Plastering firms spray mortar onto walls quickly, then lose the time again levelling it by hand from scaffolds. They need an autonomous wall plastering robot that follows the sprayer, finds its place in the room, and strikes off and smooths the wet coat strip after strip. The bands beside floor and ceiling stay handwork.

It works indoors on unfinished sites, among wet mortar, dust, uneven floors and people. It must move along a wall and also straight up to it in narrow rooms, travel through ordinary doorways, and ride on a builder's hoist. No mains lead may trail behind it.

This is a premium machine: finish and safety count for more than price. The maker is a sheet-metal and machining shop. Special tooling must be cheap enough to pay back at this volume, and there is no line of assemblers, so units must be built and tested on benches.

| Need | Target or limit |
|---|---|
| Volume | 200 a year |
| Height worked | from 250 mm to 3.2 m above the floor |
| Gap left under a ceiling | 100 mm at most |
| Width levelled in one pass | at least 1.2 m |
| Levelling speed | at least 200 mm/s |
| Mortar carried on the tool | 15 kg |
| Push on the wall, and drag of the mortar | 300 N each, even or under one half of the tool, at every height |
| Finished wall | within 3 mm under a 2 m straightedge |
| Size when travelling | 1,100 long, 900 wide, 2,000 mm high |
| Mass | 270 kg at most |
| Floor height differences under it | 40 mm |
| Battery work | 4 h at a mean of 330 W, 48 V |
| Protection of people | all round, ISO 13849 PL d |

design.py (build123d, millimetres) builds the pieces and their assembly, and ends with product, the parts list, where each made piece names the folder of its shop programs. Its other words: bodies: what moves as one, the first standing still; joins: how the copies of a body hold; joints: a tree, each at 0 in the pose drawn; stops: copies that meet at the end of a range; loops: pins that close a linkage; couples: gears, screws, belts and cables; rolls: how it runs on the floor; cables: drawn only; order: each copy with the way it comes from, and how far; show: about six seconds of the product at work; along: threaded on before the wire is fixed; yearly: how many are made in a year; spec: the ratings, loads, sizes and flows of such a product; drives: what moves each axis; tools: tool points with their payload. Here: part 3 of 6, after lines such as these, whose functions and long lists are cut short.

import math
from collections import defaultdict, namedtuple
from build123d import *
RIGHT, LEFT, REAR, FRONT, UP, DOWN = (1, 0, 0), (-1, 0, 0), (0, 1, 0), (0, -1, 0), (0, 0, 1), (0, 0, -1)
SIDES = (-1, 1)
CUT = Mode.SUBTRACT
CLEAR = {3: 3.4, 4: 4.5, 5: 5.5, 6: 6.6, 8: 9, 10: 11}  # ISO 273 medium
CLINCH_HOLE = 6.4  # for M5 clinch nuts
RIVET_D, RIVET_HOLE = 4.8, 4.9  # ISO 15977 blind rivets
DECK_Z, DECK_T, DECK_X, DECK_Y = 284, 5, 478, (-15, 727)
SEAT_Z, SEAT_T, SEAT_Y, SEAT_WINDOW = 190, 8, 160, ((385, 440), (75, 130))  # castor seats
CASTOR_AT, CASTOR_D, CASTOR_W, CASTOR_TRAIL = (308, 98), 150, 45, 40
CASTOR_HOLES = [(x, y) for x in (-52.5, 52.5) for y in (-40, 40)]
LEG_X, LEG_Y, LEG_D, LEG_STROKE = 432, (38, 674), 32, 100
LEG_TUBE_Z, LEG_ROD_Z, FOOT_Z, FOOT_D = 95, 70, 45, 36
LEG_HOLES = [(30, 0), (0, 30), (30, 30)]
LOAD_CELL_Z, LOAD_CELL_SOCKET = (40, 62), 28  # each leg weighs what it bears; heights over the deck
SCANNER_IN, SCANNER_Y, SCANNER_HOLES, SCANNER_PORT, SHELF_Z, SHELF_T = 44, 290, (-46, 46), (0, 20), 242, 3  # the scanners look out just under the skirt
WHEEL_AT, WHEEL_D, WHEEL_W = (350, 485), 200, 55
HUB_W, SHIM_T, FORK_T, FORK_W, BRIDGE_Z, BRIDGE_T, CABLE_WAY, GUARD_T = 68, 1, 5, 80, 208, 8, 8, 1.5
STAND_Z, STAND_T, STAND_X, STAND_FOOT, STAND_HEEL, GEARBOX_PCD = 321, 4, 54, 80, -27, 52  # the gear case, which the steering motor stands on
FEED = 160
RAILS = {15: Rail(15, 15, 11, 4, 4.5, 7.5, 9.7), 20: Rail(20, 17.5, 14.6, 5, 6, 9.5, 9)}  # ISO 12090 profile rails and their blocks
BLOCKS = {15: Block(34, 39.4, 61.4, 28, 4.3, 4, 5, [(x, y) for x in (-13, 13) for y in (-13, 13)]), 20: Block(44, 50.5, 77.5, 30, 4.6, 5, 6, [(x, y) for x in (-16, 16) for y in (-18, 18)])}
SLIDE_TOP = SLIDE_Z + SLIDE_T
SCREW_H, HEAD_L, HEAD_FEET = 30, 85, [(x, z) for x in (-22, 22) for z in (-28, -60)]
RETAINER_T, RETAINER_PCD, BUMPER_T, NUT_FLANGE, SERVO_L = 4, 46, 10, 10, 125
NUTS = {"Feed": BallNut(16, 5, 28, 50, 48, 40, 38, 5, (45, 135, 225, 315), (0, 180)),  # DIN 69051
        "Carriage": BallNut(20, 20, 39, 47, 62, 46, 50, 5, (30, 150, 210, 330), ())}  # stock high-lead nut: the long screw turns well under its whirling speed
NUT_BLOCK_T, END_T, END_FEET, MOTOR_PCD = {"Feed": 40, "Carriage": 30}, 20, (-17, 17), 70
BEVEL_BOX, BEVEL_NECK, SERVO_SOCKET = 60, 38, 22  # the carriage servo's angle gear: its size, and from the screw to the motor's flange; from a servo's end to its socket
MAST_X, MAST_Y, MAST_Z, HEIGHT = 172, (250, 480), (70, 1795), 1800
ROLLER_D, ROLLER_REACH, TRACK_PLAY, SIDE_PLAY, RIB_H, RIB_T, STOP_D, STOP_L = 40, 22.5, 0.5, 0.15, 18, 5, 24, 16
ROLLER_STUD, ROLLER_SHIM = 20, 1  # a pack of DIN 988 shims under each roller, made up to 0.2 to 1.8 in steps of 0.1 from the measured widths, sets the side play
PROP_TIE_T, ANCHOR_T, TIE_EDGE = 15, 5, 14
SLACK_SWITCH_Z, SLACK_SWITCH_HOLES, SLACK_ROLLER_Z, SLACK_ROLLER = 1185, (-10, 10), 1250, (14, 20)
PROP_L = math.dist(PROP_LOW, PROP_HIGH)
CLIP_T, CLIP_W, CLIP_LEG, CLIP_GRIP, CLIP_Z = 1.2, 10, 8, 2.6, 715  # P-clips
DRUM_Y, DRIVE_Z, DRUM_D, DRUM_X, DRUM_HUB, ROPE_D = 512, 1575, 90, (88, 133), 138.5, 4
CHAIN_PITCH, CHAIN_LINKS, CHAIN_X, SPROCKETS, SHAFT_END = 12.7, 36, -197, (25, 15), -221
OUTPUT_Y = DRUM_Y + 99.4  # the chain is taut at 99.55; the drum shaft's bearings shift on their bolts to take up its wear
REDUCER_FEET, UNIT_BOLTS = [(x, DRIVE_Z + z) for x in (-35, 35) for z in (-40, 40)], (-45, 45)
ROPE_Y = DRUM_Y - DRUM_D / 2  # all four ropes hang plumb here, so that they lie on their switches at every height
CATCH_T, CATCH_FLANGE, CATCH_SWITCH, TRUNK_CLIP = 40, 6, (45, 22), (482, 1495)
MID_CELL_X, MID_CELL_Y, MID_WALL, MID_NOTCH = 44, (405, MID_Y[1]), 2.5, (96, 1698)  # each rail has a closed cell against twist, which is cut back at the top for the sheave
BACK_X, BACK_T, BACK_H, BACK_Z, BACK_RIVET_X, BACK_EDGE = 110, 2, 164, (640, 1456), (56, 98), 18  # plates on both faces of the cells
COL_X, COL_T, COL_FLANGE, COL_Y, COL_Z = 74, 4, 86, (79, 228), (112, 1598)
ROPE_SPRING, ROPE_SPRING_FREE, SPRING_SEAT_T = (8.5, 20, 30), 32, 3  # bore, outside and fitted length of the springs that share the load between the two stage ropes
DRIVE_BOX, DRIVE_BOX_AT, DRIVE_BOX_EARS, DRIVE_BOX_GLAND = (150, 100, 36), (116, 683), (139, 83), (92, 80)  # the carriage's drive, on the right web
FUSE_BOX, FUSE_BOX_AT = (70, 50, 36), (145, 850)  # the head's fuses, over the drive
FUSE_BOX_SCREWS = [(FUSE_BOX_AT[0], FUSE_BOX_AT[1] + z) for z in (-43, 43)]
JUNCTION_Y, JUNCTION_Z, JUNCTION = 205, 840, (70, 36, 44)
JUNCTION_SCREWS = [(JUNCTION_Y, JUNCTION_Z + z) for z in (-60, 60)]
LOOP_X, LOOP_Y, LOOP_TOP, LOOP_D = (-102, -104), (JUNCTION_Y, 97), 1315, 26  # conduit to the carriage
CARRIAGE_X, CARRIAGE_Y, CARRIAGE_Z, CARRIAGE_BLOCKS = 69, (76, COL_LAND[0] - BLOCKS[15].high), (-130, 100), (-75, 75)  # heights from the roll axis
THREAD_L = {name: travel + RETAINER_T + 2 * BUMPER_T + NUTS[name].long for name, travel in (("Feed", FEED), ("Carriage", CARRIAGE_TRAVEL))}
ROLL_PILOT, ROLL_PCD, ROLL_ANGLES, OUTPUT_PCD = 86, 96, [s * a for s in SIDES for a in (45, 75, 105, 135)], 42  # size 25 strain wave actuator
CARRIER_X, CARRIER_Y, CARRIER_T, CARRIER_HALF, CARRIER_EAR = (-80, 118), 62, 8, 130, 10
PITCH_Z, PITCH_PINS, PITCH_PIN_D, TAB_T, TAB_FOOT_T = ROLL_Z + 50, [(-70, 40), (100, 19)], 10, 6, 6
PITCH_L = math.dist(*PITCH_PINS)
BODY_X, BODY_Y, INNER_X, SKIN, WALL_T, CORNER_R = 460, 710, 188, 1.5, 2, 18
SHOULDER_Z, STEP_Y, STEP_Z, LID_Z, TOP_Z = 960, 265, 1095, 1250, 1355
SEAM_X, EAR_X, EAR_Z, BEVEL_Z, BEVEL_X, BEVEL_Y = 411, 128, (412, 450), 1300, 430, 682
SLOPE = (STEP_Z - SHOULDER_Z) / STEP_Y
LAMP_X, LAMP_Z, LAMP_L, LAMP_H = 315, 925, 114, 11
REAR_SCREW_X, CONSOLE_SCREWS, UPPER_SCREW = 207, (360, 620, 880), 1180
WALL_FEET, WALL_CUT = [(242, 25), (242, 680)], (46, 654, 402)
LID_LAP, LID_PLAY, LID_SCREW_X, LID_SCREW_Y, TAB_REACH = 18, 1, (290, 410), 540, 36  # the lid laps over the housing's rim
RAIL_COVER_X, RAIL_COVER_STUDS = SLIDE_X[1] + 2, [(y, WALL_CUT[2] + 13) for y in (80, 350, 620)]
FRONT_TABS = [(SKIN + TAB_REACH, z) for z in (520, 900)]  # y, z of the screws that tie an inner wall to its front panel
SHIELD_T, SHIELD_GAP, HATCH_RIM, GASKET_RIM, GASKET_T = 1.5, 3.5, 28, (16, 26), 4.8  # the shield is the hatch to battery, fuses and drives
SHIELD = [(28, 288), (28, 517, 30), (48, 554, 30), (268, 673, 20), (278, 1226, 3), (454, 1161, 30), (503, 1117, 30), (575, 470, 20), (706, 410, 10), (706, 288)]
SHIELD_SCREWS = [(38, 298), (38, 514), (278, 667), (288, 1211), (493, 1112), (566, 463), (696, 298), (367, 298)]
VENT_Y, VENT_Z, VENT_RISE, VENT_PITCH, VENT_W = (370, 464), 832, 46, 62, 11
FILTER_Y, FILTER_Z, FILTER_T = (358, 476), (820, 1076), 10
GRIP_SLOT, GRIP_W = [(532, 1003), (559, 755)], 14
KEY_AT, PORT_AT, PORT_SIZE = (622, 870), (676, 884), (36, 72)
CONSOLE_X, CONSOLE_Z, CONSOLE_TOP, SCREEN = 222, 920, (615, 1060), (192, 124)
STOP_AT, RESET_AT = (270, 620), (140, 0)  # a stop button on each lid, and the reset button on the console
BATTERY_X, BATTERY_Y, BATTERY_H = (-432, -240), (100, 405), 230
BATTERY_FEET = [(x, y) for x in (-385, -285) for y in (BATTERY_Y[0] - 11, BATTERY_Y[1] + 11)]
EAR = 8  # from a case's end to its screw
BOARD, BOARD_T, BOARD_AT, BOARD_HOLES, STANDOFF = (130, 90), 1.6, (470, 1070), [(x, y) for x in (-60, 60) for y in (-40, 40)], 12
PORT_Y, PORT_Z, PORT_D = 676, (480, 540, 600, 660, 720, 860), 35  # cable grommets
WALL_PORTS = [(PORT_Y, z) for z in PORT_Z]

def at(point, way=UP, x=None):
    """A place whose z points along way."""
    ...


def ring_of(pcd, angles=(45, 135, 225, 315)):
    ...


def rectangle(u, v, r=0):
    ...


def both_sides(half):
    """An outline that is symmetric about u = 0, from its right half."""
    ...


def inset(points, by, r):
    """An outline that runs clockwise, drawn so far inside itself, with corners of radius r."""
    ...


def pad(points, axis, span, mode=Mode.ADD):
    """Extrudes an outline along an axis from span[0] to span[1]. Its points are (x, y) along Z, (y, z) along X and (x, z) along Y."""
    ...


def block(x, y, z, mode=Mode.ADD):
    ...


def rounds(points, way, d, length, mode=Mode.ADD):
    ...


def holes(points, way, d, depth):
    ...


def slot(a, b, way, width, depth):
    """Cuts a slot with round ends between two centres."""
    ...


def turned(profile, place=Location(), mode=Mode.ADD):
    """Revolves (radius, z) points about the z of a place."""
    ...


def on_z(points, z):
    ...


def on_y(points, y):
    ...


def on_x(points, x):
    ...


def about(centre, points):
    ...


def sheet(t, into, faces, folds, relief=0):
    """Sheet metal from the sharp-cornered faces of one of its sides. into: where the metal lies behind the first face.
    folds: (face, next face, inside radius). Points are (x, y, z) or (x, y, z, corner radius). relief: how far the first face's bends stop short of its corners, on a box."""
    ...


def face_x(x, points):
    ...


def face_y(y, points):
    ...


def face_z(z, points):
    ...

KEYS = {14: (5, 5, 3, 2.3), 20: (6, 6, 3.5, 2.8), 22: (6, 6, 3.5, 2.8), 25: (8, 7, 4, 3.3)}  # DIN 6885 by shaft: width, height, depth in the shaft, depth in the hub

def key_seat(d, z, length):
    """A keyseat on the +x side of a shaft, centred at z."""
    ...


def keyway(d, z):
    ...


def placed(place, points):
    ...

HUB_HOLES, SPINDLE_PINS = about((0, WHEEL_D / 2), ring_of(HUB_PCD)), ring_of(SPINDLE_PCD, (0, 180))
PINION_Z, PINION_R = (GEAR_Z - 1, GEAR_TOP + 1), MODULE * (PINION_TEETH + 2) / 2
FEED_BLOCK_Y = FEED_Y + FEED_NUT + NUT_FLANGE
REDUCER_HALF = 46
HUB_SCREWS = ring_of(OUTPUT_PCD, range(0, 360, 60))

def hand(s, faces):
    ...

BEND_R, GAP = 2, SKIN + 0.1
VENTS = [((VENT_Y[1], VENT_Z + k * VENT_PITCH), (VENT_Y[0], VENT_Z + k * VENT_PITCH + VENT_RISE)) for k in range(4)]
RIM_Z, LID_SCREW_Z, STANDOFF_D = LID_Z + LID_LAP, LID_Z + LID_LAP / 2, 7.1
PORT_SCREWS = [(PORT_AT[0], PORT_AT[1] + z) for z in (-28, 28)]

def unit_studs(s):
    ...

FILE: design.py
def inner_wall(s):  # carries the electrics and cools them
    rear, foot, drop = BODY_Y - SKIN, WALL_FEET[0][0] + 14, 2.5
    wall = face_x(INNER_X, [(SKIN, DECK_Z), (WALL_CUT[0], DECK_Z), (WALL_CUT[0], WALL_CUT[2], 10), (WALL_CUT[1], WALL_CUT[2], 10), (WALL_CUT[1], DECK_Z), (rear - 9, DECK_Z), (rear - 9, DECK_Z + 40), (rear, DECK_Z + 40),
                            (rear, LID_Z - 30), (rear - 9, LID_Z - 30), (rear - 9, RIM_Z), (STEP_Y + SKIN + 0.5, RIM_Z), (STEP_Y + SKIN + 0.5, STEP_Z - drop), (SKIN, SHOULDER_Z + SLOPE * SKIN - drop)])
    faces = [wall, face_z(DECK_Z, rectangle((INNER_X, foot), (SKIN, WALL_CUT[0]))), face_z(DECK_Z, rectangle((INNER_X, foot), (WALL_CUT[1], rear - 9))),
             face_y(rear, rectangle((INNER_X, REAR_SCREW_X + 13), (DECK_Z + 40, LID_Z - 30)))]
    with BuildPart() as panel:
        sheet(WALL_T, (s, 0, 0), hand(s, faces), [(0, k, WALL_T) for k in (1, 2, 3)])
        skin, outward = s * INNER_X, (s, 0, 0)
        holes([(s * x, y, DECK_Z) for x, y in WALL_FEET], UP, CLEAR[5], WALL_T)
        holes([(s * REAR_SCREW_X, rear, z) for z in (*CONSOLE_SCREWS, UPPER_SCREW)], FRONT, CLINCH_HOLE, WALL_T)
        holes(on_x(unit_studs(s) + RAIL_COVER_STUDS, skin), outward, 4, WALL_T)  # for flush clinch studs
        holes([(skin, LID_SCREW_Y, LID_SCREW_Z)], outward, CLINCH_HOLE, WALL_T)
        holes(on_x(FRONT_TABS, skin), outward, CLEAR[6], WALL_T)  # wide, as the tabs are welded
        holes(on_x(WALL_PORTS, skin), outward, PORT_D, WALL_T)
        if s < 0:
            holes(on_x(about(BOARD_AT, BOARD_HOLES), skin), outward, 4.2, WALL_T)
    return panel.part


def make_left_inner_wall():
    return inner_wall(-1)


def make_right_inner_wall():
    return inner_wall(1)

def rail_cover(s):
    """It roofs the rail in, and shuts the electrics off from the mast's well"""
    span, roof, foot = (SKIN + 1, BODY_Y - SKIN - 2 * WALL_T - 0.5), WALL_CUT[2], DECK_Z + WALL_T + 0.5
    side = [(span[0], roof), (span[0], foot), (span[1], foot), (span[1], roof)]
    if s > 0:  # the feed's nut block reaches through it
        y, high = (FEED_BLOCK_Y - FEED - 4, FEED_BLOCK_Y + NUT_BLOCK_T["Feed"] + 4), SLIDE_TOP + 24
        side[2:2] = [(y[0], foot), (y[0], high, 3), (y[1], high, 3), (y[1], foot)]
    faces = [face_x(INNER_X + WALL_T, rectangle(span, (roof, roof + 24))), face_z(roof, rectangle((INNER_X + WALL_T, RAIL_COVER_X), span)), face_x(RAIL_COVER_X, side)]
    with BuildPart() as cover:
        sheet(SKIN, (s, 0, 0), hand(s, faces), [(0, 1, BEND_R), (1, 2, BEND_R)])
        holes(on_x(RAIL_COVER_STUDS, s * (INNER_X + WALL_T)), (s, 0, 0), CLEAR[4], SKIN)
    return cover.part


def make_left_rail_cover():
    return rail_cover(-1)


def make_right_rail_cover():
    return rail_cover(1)


LID_X, LID_Y = (INNER_X - SKIN, BODY_X + SKIN + LID_PLAY), (STEP_Y - SKIN - LID_PLAY, BODY_Y + SKIN)


def lid(s):
    (inner, outer), (front, rear), g = LID_X, LID_Y, GAP + 0.3
    faces = [face_z(TOP_Z, rectangle((inner, BEVEL_X), (front, BEVEL_Y))),
             [(BEVEL_X, front, TOP_Z), (outer, front, BEVEL_Z), (outer, rear, BEVEL_Z), (BEVEL_X, BEVEL_Y, TOP_Z)],
             face_x(outer, rectangle(LID_Y, (LID_Z, BEVEL_Z))),
             [(inner, BEVEL_Y, TOP_Z), (BEVEL_X - g, BEVEL_Y, TOP_Z), (outer - g, rear, BEVEL_Z), (inner, rear, BEVEL_Z)],
             face_y(rear, rectangle((inner, outer - g), (LID_Z, BEVEL_Z))),
             face_y(front, [(inner, TOP_Z), (BEVEL_X - g, TOP_Z), (outer - g, BEVEL_Z - 0.5), (outer - g, LID_Z), (inner, LID_Z)]),
             face_x(inner, [(front + g, TOP_Z), (BEVEL_Y - g, TOP_Z), (rear - g, BEVEL_Z - 0.5), (rear - g, LID_Z), (front + g, LID_Z)])]
    with BuildPart() as cover:  # the corners are welded and ground
        sheet(SKIN, DOWN, hand(s, faces), [(0, 1, BEND_R), (1, 2, BEND_R), (0, 3, BEND_R), (3, 4, BEND_R), (0, 5, BEND_R), (0, 6, BEND_R)], relief=BEND_R + SKIN)
        holes([(s * x, rear, LID_SCREW_Z) for x in LID_SCREW_X], FRONT, CLEAR[5], SKIN)
        holes([(s * inner, LID_SCREW_Y, LID_SCREW_Z)], (s, 0, 0), CLEAR[5], SKIN)
        holes([(s * STOP_AT[0], STOP_AT[1], TOP_Z)], DOWN, 22.3, SKIN)
    return cover.part


def make_left_lid():
    return lid(-1)


def make_right_lid():
    return lid(1)


def make_fixing_tab():
    with BuildPart() as tab:
        pad([(-15, -10, 4), (15, -10, 4), (15, TAB_REACH), (-15, TAB_REACH)], "Z", (0, WALL_T))
        holes([(0, 0, 0)], UP, CLINCH_HOLE, WALL_T)
    return tab.part


def make_side_shield():  # a hatch on a foam seal, with a filter mat behind its vents
    with BuildPart() as shield:
        pad(SHIELD, "X", (-SHIELD_T / 2, SHIELD_T / 2))
        holes(on_x(SHIELD_SCREWS, -SHIELD_T / 2), RIGHT, CLEAR[5], SHIELD_T)
        for a, b in VENTS:
            slot((-SHIELD_T / 2, *a), (-SHIELD_T / 2, *b), RIGHT, VENT_W, SHIELD_T)
    return shield.part


CONSOLE_Y, CONSOLE_T = BODY_Y + 2, 2
DESK = at((0, (CONSOLE_Y + CONSOLE_TOP[0]) / 2, (CONSOLE_Z + CONSOLE_TOP[1]) / 2), (0, CONSOLE_TOP[1] - CONSOLE_Z, CONSOLE_Y - CONSOLE_TOP[0]), LEFT)


def make_console():
    x = (1 - INNER_X, INNER_X - 1)
    faces = [face_y(CONSOLE_Y, both_sides([(CONSOLE_X, DECK_Z + 1, 5), (CONSOLE_X, CONSOLE_Z - 15, 5), (x[1], CONSOLE_Z - 15), (x[1], CONSOLE_Z)])),
             [(x[0], CONSOLE_Y, CONSOLE_Z), (x[1], CONSOLE_Y, CONSOLE_Z), (x[1], *CONSOLE_TOP), (x[0], *CONSOLE_TOP)],
             face_z(CONSOLE_TOP[1], rectangle(x, (CONSOLE_TOP[0] - 45, CONSOLE_TOP[0])))]
    with BuildPart() as console:
        sheet(CONSOLE_T, FRONT, faces, [(0, 1, CONSOLE_T), (1, 2, CONSOLE_T)])
        holes([(s * REAR_SCREW_X, CONSOLE_Y, z) for s in SIDES for z in CONSOLE_SCREWS], FRONT, CLEAR[5], CONSOLE_T)
        with Locations(DESK):
            Box(*SCREEN, 10, mode=CUT)
        holes(placed(DESK, [(*RESET_AT, 0)]), -Plane(DESK).z_dir, 22.3, CONSOLE_T)
    return console.part


def make_controller_board():
    with BuildPart() as board:
        pad(rectangle((-BOARD[0] / 2, BOARD[0] / 2), (-BOARD[1] / 2, BOARD[1] / 2)), "Z", (0, BOARD_T))
        holes(on_z(BOARD_HOLES, 0), UP, 3.2, BOARD_T)
    return board.part


# ---------------------------------------------------------------- standard parts

def hexagon(across, z, mode=Mode.ADD):
    pad(ring_of(across / math.cos(math.radians(30)), range(0, 360, 60)), "Z", z, mode)


def shank(d, length):
    tip = min(0.6, 0.12 * d)
    return [(0, -length), (d / 2 - tip, -length), (d / 2, tip - length), (d / 2, 0)]


def make_cap_screw(d, length):  # ISO 4762
    head, key = {3: (5.5, 2.5), 4: (7, 3), 5: (8.5, 4), 6: (10, 5), 8: (13, 6), 10: (16, 8)}[d]
    with BuildPart() as screw:
        turned([*shank(d, length), (head / 2, 0), (head / 2, 0.9 * d), (head / 2 - 0.1 * d, d), (0, d)])
        hexagon(key, (0.45 * d, d), CUT)
    return screw.part


def make_button_screw(d, length):  # ISO 7380
    head, key = {4: (7.6, 2.5), 5: (9.5, 3), 6: (10.5, 4), 8: (14, 5)}[d]
    with BuildPart() as screw:
        turned([*shank(d, length), (head / 2, 0), (head / 2, 0.08 * d), (0.43 * head, 0.28 * d), (0.33 * head, 0.45 * d), (0.36 * key + 0.13 * head, 0.55 * d), (0, 0.55 * d)])
        hexagon(key, (0.2 * d, 0.55 * d), CUT)
    return screw.part


def make_tapping_screw():  # 4.2 x 16
    with BuildPart() as screw:
        turned([(0, -16), (2.1, -13), (2.1, 0), (4, 0), (4, 2), (2.6, 3.1), (0, 3.1)])
        block((-2, 2), (-0.5, 0.5), (1.2, 3.1), CUT)
        block((-0.5, 0.5), (-2, 2), (1.2, 3.1), CUT)
    return screw.part


def make_set_screw():  # ISO 4026 M6 x 8
    with BuildPart() as screw:
        turned([*shank(6, 8), (0, 0)])
        hexagon(3, (-3, 0), CUT)
    return screw.part


def make_lock_nut(d):  # ISO 10511
    across, high, full = {4: (7, 3.2, 5), 5: (8, 4.7, 6.2), 6: (10, 5.2, 7), 8: (13, 6.8, 9.2), 10: (16, 8.4, 11.4)}[d]
    with BuildPart() as nut:
        hexagon(across, (0, high))
        turned([(0, high), (0.47 * across, high), (0.4 * across, full), (0, full)])
        holes([(0, 0, 0)], UP, d, full)
    return nut.part


def make_thin_nut(d):  # ISO 4035
    with BuildPart() as nut:
        hexagon({8: 13, 10: 16}[d], (0, d / 2))
        holes([(0, 0, 0)], UP, d, d / 2)
    return nut.part


def make_spring_pin(d, length):  # ISO 8752
    r, wall = d / 2, d / 5
    with BuildPart() as pin:
        turned([(r - wall, 0), (r - wall / 3, 0), (r, -wall), (r, wall - length), (r - wall / 3, -length), (r - wall, -length)])
        block((0, r), (-0.06 * d, 0.06 * d), (-length, 0), CUT)
    return pin.part


def make_blind_rivet():  # as set, with the stump of its mandrel
    r, grip = RIVET_D / 2, BACK_T + MID_WALL
    with BuildPart() as rivet:
        turned([(0, 0.6), (1.5, 0.6), (1.5, 2), (3.2, 1.6), (5, 0.7), (5, 0), (r, 0), (r, -grip), (3.5, -grip), (3.5, -grip - 2), (2.6, -grip - 5), (2, -grip - 7), (0, -grip - 7)])
    return rivet.part


def make_ring(bore, outside, z):
    with BuildPart() as ring:
        turned(rectangle((bore / 2, outside / 2), z))
    return ring.part


def make_flanged(bore, outside, flange, thick, length):
    """A flanged bush or a clinch nut: its flange lies under z = 0."""
    with BuildPart() as bush:
        turned([(bore / 2, -thick), (flange / 2, -thick), (flange / 2, 0), (outside / 2, 0), (outside / 2, length), (bore / 2, length)])
    return bush.part


def make_stud(d, length):  # flush clinch stud
    with BuildPart() as stud:
        turned([(0, 0), (d / 2, 0), (d / 2, length - 0.12 * d), (0.38 * d, length), (0, length)])
    return stud.part


BEARINGS = {"6000": (10, 15.1, 26, 8), "6001": (12, 17.1, 28, 8), "6004": (20, 27, 42, 12), "6205": (25, 33.6, 52, 15)}  # bore, inner ring, outside, width


def make_inner_ring(size):
    bore, ring, _, width = BEARINGS[size]
    return make_ring(bore, ring, (0, width))


def make_outer_ring(size):  # with the balls and the seals
    _, ring, outside, width = BEARINGS[size]
    r, lip = ring / 2 + 0.05, outside / 2 - 0.16 * (outside / 2 - ring / 2) - 1
    with BuildPart() as outer:
        turned([(r, 0.3), (lip, 0.3), (lip, 0), (outside / 2, 0), (outside / 2, width), (lip, width), (lip, width - 0.3), (r, width - 0.3)])
    return outer.part


def make_key(d, length):  # DIN 6885 A, as it lies in a shaft along z
    width, high, depth, _ = KEYS[d]
    with BuildPart() as key:
        with BuildSketch(Plane.YZ.offset(d / 2 - depth)):
            SlotOverall(length, width, rotation=90)
        extrude(amount=high)
    return key.part


CIRCLIPS = {10: (9.6, 1, 3.3, 1.8, 1.5, 3, 2.4), 20: (19, 1.2, 4, 2.6, 2, 4, 3.6), 25: (23.9, 1.2, 4.4, 3, 2, 4, 4.2)}


def make_circlip(shaft):  # DIN 471
    groove_d, thick, lug, width, hole, lug_width, gap = CIRCLIPS[shaft]
    inner, across = groove_d / 2, (gap + lug_width) / 2
    with BuildPart() as clip:
        with BuildSketch() as flat:
            with Locations((0, 0.2 * width)):
                Circle(inner + 0.8 * width)
            with Locations((-across, -0.6 * inner), (across, -0.6 * inner)):
                Rectangle(lug_width, inner + lug, align=(Align.CENTER, Align.MAX))
            Circle(inner + lug, mode=Mode.INTERSECT)
            Circle(inner, mode=CUT)
            Rectangle(gap, inner + 2 * lug, align=(Align.CENTER, Align.MAX), mode=CUT)
            fillet(flat.vertices(), 0.15 * width)
            with Locations(*[(s * across, -math.sqrt((inner + lug - hole) ** 2 - across ** 2)) for s in SIDES]):
                Circle(hole / 2, mode=CUT)
        extrude(amount=thick)
    return clip.part


def make_clevis_pin(d, grip, head, high=3):  # ground, with a circlip groove beyond the grip
    r, floor, end = (d - 0.03) / 2, CIRCLIPS[d][0] / 2, -grip - CIRCLIPS[d][1] - 0.1
    with BuildPart() as pin:
        turned([(0, high), (head / 2, high), (head / 2, 0), (r, 0), (r, -grip), (floor, -grip), (floor, end), (r, end), (r, -grip - 3), (r - 0.6, -grip - 3.6), (0, -grip - 3.6)])
    return pin.part


SHOULDER_L, SHOULDER_THREAD = 16, 13


def make_shoulder_screw():  # ISO 7379, 10 x 16, M8
    with BuildPart() as screw:
        turned([*shank(8, SHOULDER_L + SHOULDER_THREAD)[:3], (4, -SHOULDER_L), (4.98, -SHOULDER_L), (4.98, 0), (8, 0), (8, 6.5), (7.5, 7), (0, 7)])
        hexagon(5, (3, 7), CUT)
    return screw.part


# ---------------------------------------------------------------- bought units

def make_castor_plate():
    with BuildPart() as plate:
        pad(rectangle((-67, 67), (-53, 53), 10), "Z", (-4, 0))
        holes(on_z(CASTOR_HOLES, 0), DOWN, CLEAR[8], 4)
        turned([(0, -4), (40, -4), (40, -11), (8, -11), (8, -22.1), (16, -22.1), (16, -26), (0, -26)])  # race and king pin
    return plate.part


CASTOR_AXLE = (-CASTOR_TRAIL, 0, CASTOR_D / 2 - SEAT_Z)


def make_castor_fork():
    x, _, z = CASTOR_AXLE
    with BuildPart() as fork:
        pad([(36, -18), (32, -45, 20), (x + 14, z - 16, 12), (x - 17, z - 16, 14), (x - 6, -18)], "Y", (-29, 29))
        block((-100, 100), (-25, 25), (-200, -22), CUT)
        turned([(0, -11), (40, -11), (40, -18), (0, -18)])
        holes([(0, 0, 0)], DOWN, 16.1, 22)
        rounds([(x, -29, z)], REAR, 12, 58)
        rounds([(x, -36, z), (x, 29, z)], REAR, 20, 7)
    return fork.part


def make_castor_wheel():
    r, w = CASTOR_D / 2, CASTOR_W / 2
    with BuildPart() as wheel:
        turned(both_sides_z([(6.05, 24.9), (18, 24.9), (22, 12), (r - 24, 12), (r - 19, w), (r, w, 8)]), at(CASTOR_AXLE, REAR))
    return wheel.part


def both_sides_z(half):
    return [*half, *((p[0], -p[1], *p[2:]) for p in reversed(half))]


LEG_LOW = LEG_TUBE_Z - DECK_Z


def make_leg_cylinder():
    with BuildPart() as tube:
        turned([(8.05, LEG_LOW), (11, LEG_LOW), (LEG_D / 2, LEG_LOW + 10), (LEG_D / 2, 0), (18, 0), (18, LOAD_CELL_Z[0]), (0, LOAD_CELL_Z[0]), (0, LEG_LOW + 130), (13, LEG_LOW + 130), (13, LEG_LOW + 10), (8.05, LEG_LOW + 10)])
        pad([(-17, -17, 16), (38, -17, 6), (38, 38, 6), (-17, 38, 6)], "Z", (0, 8))
        holes(on_z(LEG_HOLES, 0), UP, CLEAR[5], 8)
    return tube.part


def make_leg_load_cell():  # the screw's thrust bearing stands on it
    with BuildPart() as cell:
        turned(rectangle((0, 20), LOAD_CELL_Z))
        rounds([(0, 0, sum(LOAD_CELL_Z) / 2)], (1, 1, 0), 12, LOAD_CELL_SOCKET)
    return cell.part


def make_leg_motor():
    with BuildPart() as motor:
        turned([(0, LOAD_CELL_Z[1]), (17.5, LOAD_CELL_Z[1]), (17.5, 160, 3), (0, 160)])
    return motor.part


def make_leg_ram():
    low = LEG_ROD_Z - DECK_Z
    with BuildPart() as ram:
        turned([(5, low), (8, low), (8, LEG_LOW + 10 + LEG_STROKE), (12.95, LEG_LOW + 10 + LEG_STROKE), (12.95, LEG_LOW + 130), (0, LEG_LOW + 130), (0, low + 20), (5, low + 20)])
    return ram.part


HUB = at((0, 0, WHEEL_D / 2), REAR, RIGHT)


def make_hub_stator():
    with BuildPart() as stator:
        turned(both_sides_z([(0, HUB_W / 2), (28, HUB_W / 2), (29, HUB_W / 2 - 1), (29, 22), (15, 22)]), HUB)
        for s in SIDES:
            holes(on_y(HUB_HOLES, s * HUB_W / 2), (0, -s, 0), 6, 10)
        rounds([(0, HUB_W / 2, WHEEL_D / 2)], REAR, 10, 8)  # the cable's strain relief
    return stator.part


def make_hub_rotor():
    with BuildPart() as rotor:
        turned(both_sides_z([(15.05, 21.9), (30, 21.9), (30, 31), (48, 31, 10), (66, 22), (72, 22), (72, WHEEL_W / 2), (76, WHEEL_W / 2)]), HUB)
    return rotor.part


def make_tyre():
    with BuildPart() as tyre:
        turned(both_sides_z([(76, WHEEL_W / 2), (WHEEL_D / 2, WHEEL_W / 2, 14)]), HUB)
    return tyre.part


def make_steering_motor():
    """Gearbox, motor and encoder on the gear case; the shaft points down."""
    with BuildPart() as motor:
        turned([(7.05, -3), (20, -3), (20, 0), (30, 0), (30, 48), (0, 48), (0, 20), (7.05, 20)], Pos(0, 0, STAND_Z))
        pad(rectangle((-30, 30), (-30, 30), 6), "Z", (STAND_Z + 48, STAND_Z + 70))
        pad(rectangle((-20, 20), (-20, 20), 5), "Z", (STAND_Z + 70, STAND_Z + 170))
        block((-9, 9), (20, 32), (STAND_Z + 135, STAND_Z + 160))
        holes(on_z(ring_of(GEARBOX_PCD), STAND_Z), UP, 5, 10)
    return motor.part


PINION_KEY, OUTPUT_END = (sum(PINION_Z) / 2, 14), PINION_Z[0] + 0.5


def make_steering_output():
    with BuildPart() as shaft:
        turned([(2.5, OUTPUT_END), (6.5, OUTPUT_END), (6.99, OUTPUT_END + 0.5), (6.99, PINION_Z[1]), (8.5, PINION_Z[1]), (8.5, STAND_Z - 3.2), (7, STAND_Z - 3.2), (7, STAND_Z + 20), (0, STAND_Z + 20),
                (0, OUTPUT_END + 12.5), (2.5, OUTPUT_END + 12.5)])
        key_seat(14, *PINION_KEY)
    return shaft.part


def rail_section(size, play):
    w, waist, h = RAILS[size].wide / 2 + play, RAILS[size].waist / 2 + play, RAILS[size].high
    return both_sides([(w, -play), (w, 0.45 * h), (waist, 0.58 * h), (waist, 0.68 * h), (w, 0.8 * h), (w, 0.95 * h + play), (w - 1, h + play)])


def make_rail(size, span, spots):
    sizes = RAILS[size]
    with BuildPart() as rail:
        pad(rail_section(size, 0), "Y", span)
        holes([(0, y, 0) for y in spots], UP, sizes.hole, sizes.seat)
        holes([(0, y, sizes.seat) for y in spots], UP, sizes.counterbore, sizes.high)
    return rail.part


def make_rail_block(size):  # with end seals and scrapers
    wide, body, long, high, gap, screw, deep, spots = BLOCKS[size]
    with BuildPart() as carriage:
        block((-wide / 2, wide / 2), (-body / 2, body / 2), (gap, high))
        block((1 - wide / 2, wide / 2 - 1), (-long / 2, long / 2), (gap, high - 1.5))
        pad(rail_section(size, 0.05), "Y", (-long, long), CUT)
        holes(on_z(spots, high), DOWN, screw, deep)
    return carriage.part


def make_ball_screw(name):
    r, long = NUTS[name].screw / 2, THREAD_L[name]
    with BuildPart() as screw:
        turned([(0, -51), (4.5, -51), (5, -50.5), (5, -36), (6, -36), (6, 0), (7.5, 0), (r, 2), (r, long - 2), (7.5, long),
                (5, long), (5, long + 8), (4.8, long + 8), (4.8, long + 9.1), (5, long + 9.1), (5, long + 11), (0, long + 11)])
    return screw.part


def make_ball_nut(name):  # with a wiper at each end
    screw, _, body, long, flange, flats, pcd, bolt, angles, spare = NUTS[name]
    with BuildPart() as nut:
        turned([(screw / 2 + 0.05, 0), (flange / 2, 0), (flange / 2, NUT_FLANGE), (body / 2, NUT_FLANGE), (body / 2, long - 0.8), (body / 2 - 0.8, long), (screw / 2 + 0.05, long)])
        block((-flange / 2, flange / 2), (-flats / 2, flats / 2), (0, long), Mode.INTERSECT)
        holes(on_z(ring_of(pcd, spare + angles), 0), UP, CLEAR[bolt], NUT_FLANGE)
    return nut.part


def make_bearing_nut():  # M12 x 1
    with BuildPart() as nut:
        turned([(6, -16), (8.4, -16), (8.4, -21), (6, -21)])
        hexagon(17, (-31, -21))
        holes([(0, 0, -21)], DOWN, 12, 10)
    return nut.part


def make_coupling():
    with BuildPart() as coupling:
        turned([(5, -37), (15, -37), (15, -49), (14, -49), (14, -60), (15, -60), (15, -72), (7, -72), (7, -54), (4, -54), (4, -52), (5, -52)])
    return coupling.part


def flanged_case(length):
    """A case that goes on a screw head: 60 square, pilot 50, circle 70, shaft 14."""
    pad(rectangle((-30, 30), (-30, 30), 4), "Z", (-HEAD_L - 7, -HEAD_L))
    pad(ring_of(64, range(22, 382, 45)), "Z", (-HEAD_L - length, -HEAD_L - 7))
    holes(on_z(ring_of(MOTOR_PCD), -HEAD_L - 7), DOWN, 12, length)
    holes(on_z(ring_of(MOTOR_PCD), -HEAD_L), DOWN, CLEAR[5], 7)
    rounds([(0, 0, -HEAD_L)], UP, 49.98, 3)
    holes([(0, 0, 3 - HEAD_L)], DOWN, 14.1, 33)


def make_servo():
    socket = SERVO_SOCKET - HEAD_L - SERVO_L
    with BuildPart() as servo:
        flanged_case(SERVO_L)
        block((-10, 10), (28, 40), (socket - 14, socket + 14))
    return servo.part


ANGLE_SOCKET = (0, SERVO_SOCKET - BEVEL_NECK - SERVO_L, 10 - HEAD_L)


def make_angle_servo():
    """A bevel gear on the screw head, with its servo behind it; the socket looks up."""
    axis, (_, y, z) = -HEAD_L - BEVEL_BOX / 2, ANGLE_SOCKET
    with BuildPart() as servo:
        flanged_case(BEVEL_BOX)
        rounds([(0, -20, axis)], FRONT, 36, BEVEL_NECK - 20)
        pad(about((0, axis), rectangle((-30, 30), (-30, 30))), "Y", (-BEVEL_NECK - 7, -BEVEL_NECK))
        pad(about((0, axis), ring_of(64, range(22, 382, 45))), "Y", (-BEVEL_NECK - SERVO_L, -BEVEL_NECK - 7))
        block((-10, 10), (y - 14, y + 14), (axis, z))
    return servo.part


def make_servo_shaft():
    with BuildPart() as shaft:
        rounds([(0, 0, 30 - HEAD_L)], DOWN, 14, 60)
    return shaft.part


def fork_eye(z, way, width, long, gap, throat, pin, r):
    """A cylinder's fork round a pin along x at height z; way: toward its body."""
    pad([(-r, z + way * long), (-r, z - way * r, r - 0.5), (r, z - way * r, r - 0.5), (r, z + way * long)], "X", (-width / 2, width / 2))
    block((-gap / 2, gap / 2), (-r, r), (z - way * r, z + way * throat), CUT)
    holes([(-width / 2, 0, z)], RIGHT, pin, width)


def cylinder_body(length, stroke, fork, tube, rod, motor):
    """The case of an electric cylinder along z; the piston stands stroke[0] from its inner end and stroke[1] from its outer."""
    fork_eye(0, 1, *fork)
    start, end = fork[1], length - fork[1] - stroke[0] - 2
    turned([(0, start), (tube / 2, start), (tube / 2, end), (rod / 2 + 0.05, end), (rod / 2 + 0.05, end - 8), (rod / 2 + 3, end - 8), (rod / 2 + 3, end - 20 - sum(stroke)), (0, end - 20 - sum(stroke))])
    off, d, can = motor
    pad(rectangle((-tube / 2, off + d / 2), (-d / 2, d / 2), d / 2 - 2), "Z", (start, start + 0.6 * d))
    rounds([(off, 0, start)], UP, d - 2, can)


def cylinder_rod(length, stroke, fork, rod):
    fork_eye(length, -1, *fork)
    piston = length - fork[1] - stroke[0] - 10 - stroke[1]
    turned([(0, piston - 12), (rod / 2 + 2.95, piston - 12), (rod / 2 + 2.95, piston), (rod / 2, piston), (rod / 2, length - fork[1]), (0, length - fork[1])])


PROP_FORK, PROP_STROKE = (40, 60, 23.2, 50, 20, 18), (12, 12)
PITCH_FORK, PITCH_STROKE, PITCH_CAN = (18, 28, TAB_T + 0.4, 24, PITCH_PIN_D, 10), (23, 0), (37, 38, 84)
LOAD_PIN_HEAD = 18


def make_plumb_cylinder():
    with BuildPart() as case:
        cylinder_body(PROP_L, PROP_STROKE, PROP_FORK, 44, 25, (52, 56, 150))
    return case.part


def make_plumb_rod():
    with BuildPart() as rod:
        cylinder_rod(PROP_L, PROP_STROKE, PROP_FORK, 25)
    return rod.part


def make_pitch_cylinder():
    with BuildPart() as case:
        cylinder_body(PITCH_L, PITCH_STROKE, PITCH_FORK, 32, 16, PITCH_CAN)
    return case.part


def make_pitch_rod():
    with BuildPart() as rod:
        cylinder_rod(PITCH_L, PITCH_STROKE, PITCH_FORK, 16)
    return rod.part


def make_roller(eccentric=0):
    """A combined roller: the tyre takes the fore-and-aft load, the small roller in its face the side load. Its hexagon stands on the shims."""
    r, reach = ROLLER_D / 2, ROLLER_REACH - ROLLER_SHIM - SIDE_PLAY
    with BuildPart() as roller:
        turned([*shank(10, ROLLER_STUD), (0, 0)])
        hexagon(19, (0, 6))
        turned([(0, 6), (r - 1, 6), (r, 7), (r, 19), (r - 1, 20), (7, 20), (6, reach), (0, reach)], Pos(eccentric, 0, 0))
    return roller.part


ROPE_STUD = (34, 20, 70)  # from the plate that holds it: down to the thread's tip, up to the thread's end, up to the rope
SPRUNG_STUD = (68, ROPE_SPRING_FREE - ROPE_SPRING[2], 52)  # its hexagon comes down on the tie bar when the spring is free


def make_rope_end(under, over, top):  # swaged stud M8
    with BuildPart() as end:
        turned([*shank(8, under)[:3], (4, over), (4.5, over), (4.5, top), (0, top)])
        hexagon(10, (over, over + 8))
    return end.part


# Oval flanged bearing unit UCFL204
UNIT_A = 113  # length of the flange
UNIT_W = 60  # width of the flange
UNIT_E = 90  # bolt spacing
UNIT_HOLE = 12  # bolt hole
UNIT_G = 12  # flange thickness
UNIT_HUB = 25.5  # height of the housing
UNIT_I = 15  # height of the bearing's middle
UNIT_BORE = 20  # shaft diameter
UNIT_SEAT = 47  # ball seat of the insert
UNIT_B = 31  # inner ring's length
UNIT_SHORT = 12.7  # inner ring from the middle to its short end
UNIT_BO = 17  # insert's outer ring width
UNIT_RIM = 28.2  # inner ring's outside
UNIT_GRUB = 6  # two grub screws, 120 degrees apart
UNIT_KEY = 3  # hexagon key for them
UNIT_END = 4.8  # grub screws from the long end


def make_unit_housing():
    with BuildPart() as housing:
        with BuildSketch():
            Circle(UNIT_W / 2)
            with Locations((-UNIT_E / 2, 0), (UNIT_E / 2, 0)):
                Circle((UNIT_A - UNIT_E) / 2)
            make_hull()
        extrude(amount=UNIT_G)
        fillet(housing.edges().group_by(Axis.Z)[-1], 1.5)
        with Locations((0, 0, UNIT_G)):
            Cone(UNIT_W / 2 - 2, 0.46 * UNIT_W, UNIT_HUB - UNIT_G, align=(Align.CENTER, Align.CENTER, Align.MIN))
        with Locations(Pos(0, 0, (UNIT_G + UNIT_HUB) / 2 + 1) * Rot(0, 0, -50) * Rot(0, 90, 0)):  # the grease nipple
            Cylinder(3.5, UNIT_W / 2 + 4, align=(Align.CENTER, Align.CENTER, Align.MIN))
            Cylinder(2.2, UNIT_W / 2 + 8, align=(Align.CENTER, Align.CENTER, Align.MIN))
        with Locations((0, 0, UNIT_I)):
            Sphere(UNIT_SEAT / 2 + 0.05, mode=Mode.SUBTRACT)  # the insert swivels in this seat
        with Locations((0, 0, UNIT_I / 2)):
            Box(UNIT_SEAT + 0.1, UNIT_BO + 0.6, UNIT_I, mode=Mode.SUBTRACT)  # the insert goes in here, turned on edge
        Cylinder(0.43 * UNIT_W, 0.7 * UNIT_G, mode=Mode.SUBTRACT)  # the back is hollow
        with Locations((-UNIT_E / 2, 0), (UNIT_E / 2, 0)):
            Cylinder(UNIT_HOLE / 2, 3 * UNIT_G, mode=Mode.SUBTRACT)
    return housing.part


def make_unit_outer_ring():
    with BuildPart() as ring:
        Sphere(UNIT_SEAT / 2)
        Cylinder(UNIT_SEAT, UNIT_BO, mode=Mode.INTERSECT)
        Cylinder(UNIT_RIM / 2 + 0.05, UNIT_BO, mode=Mode.SUBTRACT)
        with Locations((0, 0, -UNIT_BO / 2), (0, 0, UNIT_BO / 2)):
            Cylinder(0.2 * UNIT_RIM + 0.3 * UNIT_SEAT, 2.4, mode=Mode.SUBTRACT)  # the seals lie a little deep
    return Pos(0, 0, UNIT_I) * ring.part


def make_unit_inner_ring():
    with BuildPart() as ring:
        Cylinder(UNIT_RIM / 2, UNIT_B, align=(Align.CENTER, Align.CENTER, Align.MIN))
        chamfer(ring.edges().filter_by(GeomType.CIRCLE), 0.6)
        Cylinder(UNIT_BORE / 2, 3 * UNIT_B, mode=Mode.SUBTRACT)
        for turn in (-100, 20):
            side = Pos(0, 0, UNIT_B - UNIT_END) * Rot(0, 0, turn) * Pos(UNIT_RIM / 2, 0, 0) * Rot(0, 90, 0)
            with Locations(side):
                Cylinder(UNIT_GRUB / 2, 1.6, mode=Mode.SUBTRACT)  # a grub screw, just under the surface
            with BuildSketch(Plane(side)):
                RegularPolygon(UNIT_KEY / math.sqrt(3), 6)
            extrude(amount=-3, mode=Mode.SUBTRACT)
    return Pos(0, 0, UNIT_I - UNIT_SHORT) * ring.part


def make_catch_housing():
    """Its pawls fly out and lock the hub when the drums run away; the flange bearing's bolts hold it."""
    with BuildPart() as housing:
        with BuildSketch():
            SlotOverall(UNIT_E + 22, 24)
        extrude(amount=CATCH_FLANGE)
        turned([(0, 0), (35, 0), (35, CATCH_T, 3), (0, CATCH_T)])
        block((-15, 15), (-CATCH_SWITCH[0] - 11, -30), (CATCH_SWITCH[1] - 12, CATCH_SWITCH[1] + 12))  # the pawls open this switch
        holes([(0, 0, 0)], UP, 36.1, CATCH_T - 3)
        holes([(x, 0, 0) for x in UNIT_BOLTS], UP, CLEAR[10], CATCH_FLANGE)
    return housing.part


def make_catch_hub():
    with BuildPart() as hub:
        turned([(10.5, 1), (18, 1), (18, CATCH_T - 3.1), (10, CATCH_T - 3.1), (10, 1.5)])
        keyway(20, (0, CATCH_T))
    return hub.part


def make_slack_switch():
    """Its sprung lever lays a roller on one rope, and swings through when the rope goes slack."""
    d, wide = SLACK_ROLLER
    y, z = ROPE_Y + (ROPE_D + d) / 2 - MAST_Y[1] - ANCHOR_T, SLACK_ROLLER_Z - SLACK_SWITCH_Z
    with BuildPart() as switch:
        pad(rectangle((-15, 15), (-13, 47), 2), "Y", (0, 20))
        pad([(14, 47), (y + 3, z + 3), (y - 3, z - 3), (6, 47)], "X", (-2, 2))
        rounds([(-wide / 2, y, z)], RIGHT, d, wide)
        holes([(x, 0, 0) for x in SLACK_SWITCH_HOLES], REAR, CLEAR[4], 20)
    return switch.part


WORM_CENTRES, WORM_RATIO, WORM_R, WORM_HALF, WORM_WHEEL_HALF = 50, 50, 12, 48, 11  # worm and wheel are drawn at their pitch circles, without teeth
WORM_Y = OUTPUT_Y - WORM_CENTRES
WORM_PLACE, LIFT_ROTOR_R, LIFT_ROTOR_Z, AIR_GAP = Pos(0, WORM_Y, DRIVE_Z), 20, (-160, -110), 0.5


def lift_rotor_profile(play=0, gap=0):
    """The motor's magnets and shaft of 19, and the worm on it; play at the bearings and a gap round the rest give its room."""
    shaft, magnets, worm, low, high, end = 9.5 + play, LIFT_ROTOR_R + gap, WORM_R + gap, LIFT_ROTOR_Z[0] - gap, LIFT_ROTOR_Z[1] + gap, WORM_HALF / 2 + gap
    tail, tip = LIFT_ROTOR_Z[0] - 60 - play, WORM_HALF + play
    return [(0, tail), (shaft, tail), (shaft, low), (magnets, low), (magnets, high), (shaft, high), (shaft, -end), (worm, -end), (worm, end), (shaft, end), (shaft, tip), (0, tip)]


def make_lift_reducer():  # size 50
    with BuildPart() as reducer:
        pad(rectangle((OUTPUT_Y - 84, OUTPUT_Y + 60), (DRIVE_Z - 60, DRIVE_Z + 60), 10), "X", (-43, 43))
        rounds([(0, WORM_Y, DRIVE_Z - 70)], UP, 58, 10)
        pad(rectangle((-40, 40), (WORM_Y - 40, WORM_Y + 40), 6), "Z", (DRIVE_Z - 80, DRIVE_Z - 70))
        holes([(-43, OUTPUT_Y, DRIVE_Z)], RIGHT, 40.1, 86)
        holes([(-43, OUTPUT_Y, DRIVE_Z), (39, OUTPUT_Y, DRIVE_Z)], RIGHT, 70, 4)
        holes(on_y(REDUCER_FEET, OUTPUT_Y + 60), FRONT, 8, 16)
        holes([(-WORM_WHEEL_HALF - 3, OUTPUT_Y, DRIVE_Z)], RIGHT, 2 * (WORM_CENTRES - WORM_R + 2), 2 * (WORM_WHEEL_HALF + 3))
        turned(lift_rotor_profile(0.05, AIR_GAP), WORM_PLACE, CUT)
    return reducer.part


def make_lift_motor():  # 80 mm servo with brake and encoder
    top = DRIVE_Z - 80
    with BuildPart() as motor:
        pad(rectangle((-40, 40), (WORM_Y - 40, WORM_Y + 40), 6), "Z", (top - 8, top))
        pad(about((0, WORM_Y), ring_of(85, range(22, 382, 45))), "Z", (top - 165, top - 8))
        block((-12, 12), (WORM_Y + 38, WORM_Y + 54), (top - 155, top - 115))  # socket
        turned(lift_rotor_profile(0.05, AIR_GAP), WORM_PLACE, CUT)
    return motor.part


def make_lift_rotor():
    with BuildPart() as rotor:
        turned(lift_rotor_profile())
    return rotor.part


def make_lift_output():
    with BuildPart() as hollow:
        turned(both_sides_z([(12.5, REDUCER_HALF), (20, REDUCER_HALF), (20, WORM_WHEEL_HALF), (WORM_CENTRES - WORM_R - 0.1, WORM_WHEEL_HALF)]))
        keyway(25, (-REDUCER_HALF, REDUCER_HALF))
    return hollow.part


def pitch_radius(teeth):
    return CHAIN_PITCH / 2 / math.sin(math.pi / teeth)

def chain_pins():
    """The chain's pins, evenly spaced round both sprockets, as (along, across) from the drum shaft."""
    a, b, c = pitch_radius(SPROCKETS[0]), pitch_radius(SPROCKETS[1]), OUTPUT_Y - DRUM_Y
    lean = math.acos((a - b) / c)
    half, run = [a * (math.pi - lean), c * math.sin(lean), b * lean], []
    for k in range(CHAIN_LINKS):
        s = 2 * sum(half) * min(k, CHAIN_LINKS - k) / CHAIN_LINKS
        if s < half[0]:
            u, v = -a * math.cos(s / a), a * math.sin(s / a)
        elif s < half[0] + half[1]:
            u, v = a * math.cos(lean) + (s - half[0]) * math.sin(lean), a * math.sin(lean) - (s - half[0]) * math.cos(lean)
        else:
            u, v = c + b * math.cos((sum(half) - s) / b), b * math.sin((sum(half) - s) / b)
        run.append((u, v if k <= CHAIN_LINKS / 2 else -v))
    return run


def make_chain():  # 08B-1
    pins = chain_pins()
    links = list(zip(pins, pins[1:] + pins[:1]))
    with BuildPart() as chain:
        rounds(on_z(pins, -3.9), UP, 8.51, 7.8)
        for plates, z, high in ((links[::2], 3.9, 11.8), (links[1::2], 5.4, 10.4)):  # inner links, then outer links
            with BuildSketch(Plane.XY.offset(z), Plane.XY.offset(-z - 1.5)):
                with Locations(*[Location(((a[0] + b[0]) / 2, (a[1] + b[1]) / 2), math.degrees(math.atan2(b[1] - a[1], b[0] - a[0]))) for a, b in plates]):
                    SlotCenterToCenter(CHAIN_PITCH, high)
            extrude(amount=1.5)
    return chain.part


SPROCKET_HUB, SET_SCREW_Z = 20, -16


def make_sprocket(teeth, first):  # 08B-1, bore 20 with keyway; first: the angle of a roller's seat
    r, end = pitch_radius(teeth), SHAFT_END - CHAIN_X
    with BuildPart() as sprocket:
        turned([(10, end), (SPROCKET_HUB, end), (SPROCKET_HUB, -3.6), (r + 2.6, -3.6), (r + 2.6, 3.6), (10, 3.6)])
        holes(on_z(ring_of(2 * r, [first + 360 * k / teeth for k in range(teeth)]), -3.6), UP, 9.6, 7.2)
        keyway(20, (end, 3.6))
        holes([(0, 0, SET_SCREW_Z)], REAR, 6, SPROCKET_HUB + 1)
    return sprocket.part


ROLL_BACK, ROLL_SOCKET = -66, (0, -52, -33)
ROLL_RATIO, ROLL_ROTOR_R, ROLL_ROTOR_Z, WAVE_R, WAVE_Z = 160, 24, (-42, -22), 30, (-10, 0)  # the motor's magnets, and the wave generator in the flexspline's cup


def roll_rotor_profile(play=0, gap=0):
    """The motor's shaft and magnets, up to the wave generator; play at the bearings and a gap round the rest give their room."""
    shaft, magnets, low, high, tail = 6 + play, ROLL_ROTOR_R + gap, ROLL_ROTOR_Z[0] - gap, ROLL_ROTOR_Z[1] + gap, ROLL_BACK + 8 - play
    return [(0, tail), (shaft, tail), (shaft, low), (magnets, low), (magnets, high), (shaft, high), (shaft, WAVE_Z[0]), (0, WAVE_Z[0])]


def make_roll_actuator():  # strain wave gear, crossed roller bearing, frameless motor, brake, two encoders and drive; z points to the blade
    nose, pilot = CARRIAGE_Y[1] - CARRIER_Y - 4, ROLL_PILOT / 2 - 0.01
    with BuildPart() as case:
        turned([(0, ROLL_BACK), (42, ROLL_BACK), (42, -10), (53.5, -10), (53.5, 0), (pilot, 0), (pilot, nose - 0.5), (pilot - 0.5, nose), (31.05, nose), (31.05, WAVE_Z[0] - 1), (0, WAVE_Z[0] - 1)])
        turned(roll_rotor_profile(0.05, AIR_GAP), mode=CUT)
        holes(on_z(ring_of(ROLL_PCD, ROLL_ANGLES), 0), DOWN, CLEAR[5], 10)
        block((-7.5, 7.5), (ROLL_SOCKET[1], -38), (ROLL_SOCKET[2] - 10, ROLL_SOCKET[2] + 10))  # socket
    return case.part


def make_roll_rotor():
    with BuildPart() as rotor:
        turned(roll_rotor_profile())
        turned(rectangle((0, WAVE_R), WAVE_Z))
    return rotor.part


def make_roll_output():  # with the flexspline; the socket for the blade's cable is in its pilot
    face = CARRIAGE_Y[1] - CARRIER_Y
    with BuildPart() as output:
        turned([(0, face - 16), (WAVE_R + 0.1, face - 16), (WAVE_R + 0.1, WAVE_Z[0] - 1), (31, WAVE_Z[0] - 1), (31, face), (10, face), (10, face + 2.5), (9.5, face + 3), (0, face + 3)])
        holes(on_z(HUB_SCREWS, face), DOWN, 8, 14)
    return output.part


def make_drive_box():
    """The carriage servo's drive in a sealed case: x points up, and its conduit gland down."""
    (long, wide, deep), ear = DRIVE_BOX, DRIVE_BOX_AT[0] - DRIVE_BOX_EARS[0]
    with BuildPart() as box:
        pad(rectangle((-DRIVE_BOX_EARS[1] - 7, DRIVE_BOX_EARS[1] + 7), (ear - 10, ear + 10), 3), "Z", (0, 2))
        pad(rectangle((-long / 2, long / 2), (-wide / 2, wide / 2), 4), "Z", (0, deep))
        holes([(s * DRIVE_BOX_EARS[1], ear, 0) for s in SIDES], UP, CLEAR[4], 2)
        rounds([(-long / 2, DRIVE_BOX_AT[0] - DRIVE_BOX_GLAND[1], DRIVE_BOX_GLAND[0] - COL_X)], LEFT, 29, 18)
    return box.part


def make_fuse_box():
    """A sealed box with a screw cap over each fuse: x points up."""
    (long, wide, deep), ears = FUSE_BOX, [(z - FUSE_BOX_AT[1], 0, 0) for _, z in FUSE_BOX_SCREWS]
    with BuildPart() as box:
        pad(rectangle((ears[0][0] - 7, ears[1][0] + 7), (-8, 8), 3), "Z", (0, 2))
        pad(rectangle((-long / 2, long / 2), (-wide / 2, wide / 2), 4), "Z", (0, deep))
        holes(ears, UP, CLEAR[4], 2)
        rounds([(x, 0, deep) for x in (-20, 0, 20)], UP, 14, 6)
    return box.part


def make_case(length, high, deep, fins=False, bus=0):
    """An electrical unit on a plate with two screw ears; bus: the length of its row of signal sockets."""
    with BuildPart() as case:
        pad(rectangle((-length / 2 - EAR - 6, length / 2 + EAR + 6), (-min(high, 30) / 2, min(high, 30) / 2), 3), "Z", (0, 2))
        pad(rectangle((-length / 2, length / 2), (-high / 2, high / 2), 3), "Z", (0, deep))
        holes([(s * (length / 2 + EAR), 0, 0) for s in SIDES], UP, CLEAR[4], 2)
        block((-0.35 * length, 0.35 * length), (-high / 2 - 8, -high / 2), (0.25 * deep, 0.75 * deep))  # plug-in terminals
        if bus:
            block((-bus / 2, bus / 2), (high / 2, high / 2 + 8), (0.25 * deep, 0.75 * deep))
        if fins:
            with Locations((0, 0, deep)), GridLocations(12, 1, int(length / 12) - 1, 1):
                Box(6, high, 10, mode=CUT)
    return case.part


def make_battery():
    with BuildPart() as battery:
        pad(rectangle(BATTERY_X, BATTERY_Y, 8), "Z", (0, BATTERY_H))
        block((BATTERY_X[0] + 25, BATTERY_X[1] - 25), (BATTERY_Y[0] - 20, BATTERY_Y[1] + 20), (0, 3))
        holes(on_z(BATTERY_FEET, 0), UP, CLEAR[5], 3)
        rounds([(BATTERY_X[1] - 35, y, BATTERY_H) for y in (BATTERY_Y[1] - 40, BATTERY_Y[1] - 90)], UP, 18, 14)  # terminals
    return battery.part


def make_sensor(size, spacing):
    """A small sensor on a foot with two holes along x."""
    with BuildPart() as sensor:
        pad(rectangle((-spacing - 6, spacing + 6), (-size[1] / 2, size[1] / 2), 4), "Z", (0, 4))
        pad(rectangle((-size[0] / 2, size[0] / 2), (-size[1] / 2, size[1] / 2), 4), "Z", (4, size[2]))
        holes([(s * spacing, 0, 0) for s in SIDES], UP, CLEAR[4], 4)
    return sensor.part


def make_scanner():  # it scans 78 from its foot
    with BuildPart() as scanner:
        pad(rectangle((-52, 52), (-40, 40), 8), "Z", (0, 4))
        pad(rectangle((-40, 40), (-40, 40), 8), "Z", (4, 55))
        turned([(0, 55), (33, 55), (37, 88), (37, 95, 3), (0, 95)])
        holes([(x, 0, 0) for x in SCANNER_HOLES], UP, CLEAR[4], 4)
    return scanner.part


def make_hatch_seal():  # foam tape, as thick as it is sold
    with BuildPart() as seal:
        for rim, mode in zip(GASKET_RIM, (Mode.ADD, CUT)):
            pad(inset(SHIELD, rim, 5), "X", (-GASKET_T / 2, GASKET_T / 2), mode)
    return seal.part


def make_filter_mat():
    with BuildPart() as mat:
        block((-FILTER_T / 2, FILTER_T / 2), FILTER_Y, FILTER_Z)
    return mat.part


def make_grip_shell():
    long = math.dist(*GRIP_SLOT)
    with BuildPart() as shell:
        with BuildSketch():
            SlotCenterToCenter(long, GRIP_W + 12)
        extrude(amount=2)
        with BuildSketch():
            SlotCenterToCenter(long, GRIP_W + 4)
        extrude(amount=16)
        slot((-long / 2, 0, 0), (long / 2, 0, 0), UP, GRIP_W, 14)
    return shell.part


def make_panel_part(thread, front, behind):
    """A part that its own ring nut holds in a panel's hole: front is its (radius, z) outline before the panel, behind its length."""
    with BuildPart() as part:
        turned([(0, -behind), (thread / 2, -behind), (thread / 2, 0), *front, (0, front[-1][1])])
    return part.part


def make_ring_nut(thread):
    with BuildPart() as nut:
        hexagon(thread + 6, (0, 5))
        holes([(0, 0, 0)], UP, thread, 5)
    return nut.part


def make_touch_panel():
    with BuildPart() as panel:
        pad(rectangle((-SCREEN[0] / 2 - 7, SCREEN[0] / 2 + 7), (-SCREEN[1] / 2 - 7, SCREEN[1] / 2 + 7), 5), "Z", (0, 6))
        block((0.3 - SCREEN[0] / 2, SCREEN[0] / 2 - 0.3), (0.3 - SCREEN[1] / 2, SCREEN[1] / 2 - 0.3), (-34, 0))
        block((-78, 78), (-44, 44), (5, 6), CUT)
        for s in SIDES:  # spring catches
            block((s * (SCREEN[0] / 2 - 1), s * (SCREEN[0] / 2 + 0.6)), (-20, 20), (-CONSOLE_T - 4, -CONSOLE_T))
    return panel.part


def make_status_lamp():
    with BuildPart() as lamp:
        with BuildSketch():
            SlotOverall(LAMP_L - 0.4, LAMP_H - 0.4)
        extrude(amount=SKIN + 1)
        block((-LAMP_L / 2 - 6, LAMP_L / 2 + 6), (-12, 12), (-8, 0))
    return lamp.part


def make_charge_socket():  # with its flap shut
    with BuildPart() as socket:
        pad(rectangle((-PORT_SIZE[0] / 2, PORT_SIZE[0] / 2), (-PORT_SIZE[1] / 2, PORT_SIZE[1] / 2), 4), "Z", (0, 6))
        rounds([(0, 0, 0)], DOWN, 27, 36)
        holes([(0, z - PORT_AT[1], 0) for _, z in PORT_SCREWS], UP, 4, 5)
    return socket.part


GROMMETS = {35: (29, 40, WALL_T), 16: (10.4, 20, DECK_T), 12: (7, 16, STAND_T)}  # by hole: bore, head, sheet


def make_grommet(hole, bore, head, t):
    """It is pushed in until the lip on its nose springs out behind the sheet."""
    r = hole / 2
    with BuildPart() as grommet:
        turned([(bore / 2, -2), (r - 0.3, -2), (r + 0.6, -0.6), (r + 0.6, 0), (r, 0), (r, t), (head / 2, t), (head / 2, t + 2, 0.8), (bore / 2, t + 2)])
    return grommet.part


def make_p_clip(d):
    """A nylon band round a cable that runs along y; its screw lies toward +x."""
    r, bend, screw = (d + CLIP_T) / 2, 1 + CLIP_T / 2, d / 2 + CLIP_LEG
    middle, upper, end = r + CLIP_T / 2, CLIP_GRIP - CLIP_T / 2, screw + 5
    fall = math.degrees(math.asin((middle - upper - bend) / (r + bend)))
    knee = (r + bend) * math.cos(math.radians(fall))
    with BuildPart() as clip:
        with BuildLine(Plane.XZ) as path:
            Line((end, CLIP_T / 2), (0, CLIP_T / 2))
            CenterArc((0, middle), r, -90, -270 - fall)
            CenterArc((knee, upper + bend), bend, 180 - fall, 90 + fall)
            Line((knee, upper), (end, upper))
        with BuildSketch(Plane(origin=(end, 0, CLIP_T / 2), x_dir=REAR, z_dir=LEFT)):
            Rectangle(CLIP_W, CLIP_T)
        sweep(path=path.line)
        holes([(screw, 0, 0)], UP, 4.4, CLIP_GRIP)
        fillet(clip.edges().filter_by(Axis.Z).group_by(Axis.X)[-1], 0.4 * CLIP_W)
    return clip.part


def make_junction_box():  # with its conduit gland on +x
    long, wide, deep = JUNCTION
    with BuildPart() as box:
        pad(rectangle((-67, 67), (-8, 8), 3), "Z", (0, 2))
        pad(rectangle((-long / 2, long / 2), (-wide / 2, wide / 2), 4), "Z", (0, deep))
        holes([(z - JUNCTION_Z, 0, 0) for _, z in JUNCTION_SCREWS], UP, CLEAR[4], 2)
        rounds([(long / 2, 0, -LOOP_X[0] - COL_X)], RIGHT, 29, 18)
    return box.part


# Emergency stop button
ESTOP_D = 22  # threaded body in the hole
ESTOP_COLLAR = 29.5  # collar diameter
ESTOP_COLLAR_H = 11  # collar height
ESTOP_HEAD = 40  # mushroom head diameter
ESTOP_HEAD_H = 19  # head height
ESTOP_RISE = 39  # head's top above the panel
ESTOP_TRAVEL = 5  # travel to the latch
ESTOP_PANEL = 2  # panel thickness that it is drawn for
ESTOP_MAX_PANEL = 5  # thickest panel
ESTOP_NUT = 29  # fixing ring diameter
ESTOP_NUT_H = 6  # fixing ring height
ESTOP_DEEP = 47  # depth behind the panel's front
ESTOP_BLOCK_W = 10  # width of one contact block
ESTOP_BLOCK_L = 38  # length of the contact blocks
ESTOP_BLOCKS = 2  # contact blocks side by side
ESTOP_SCREW = 5.5  # head of a terminal screw, turned from behind


def make_estop_body():
    with BuildPart() as body:
        Cylinder(ESTOP_COLLAR / 2, ESTOP_COLLAR_H, align=(Align.CENTER, Align.CENTER, Align.MIN))
        fillet(body.edges().group_by(Axis.Z)[-1], 1.2)
        Cylinder(ESTOP_D / 2, ESTOP_MAX_PANEL + ESTOP_NUT_H + 2, rotation=(180, 0, 0), align=(Align.CENTER, Align.CENTER, Align.MIN))
        with Locations((0, 0, ESTOP_COLLAR_H)):
            Cylinder(0.41 * ESTOP_D + 0.15, 2 * ESTOP_TRAVEL + 2, mode=Mode.SUBTRACT)  # the head's stem slides here
    return body.part
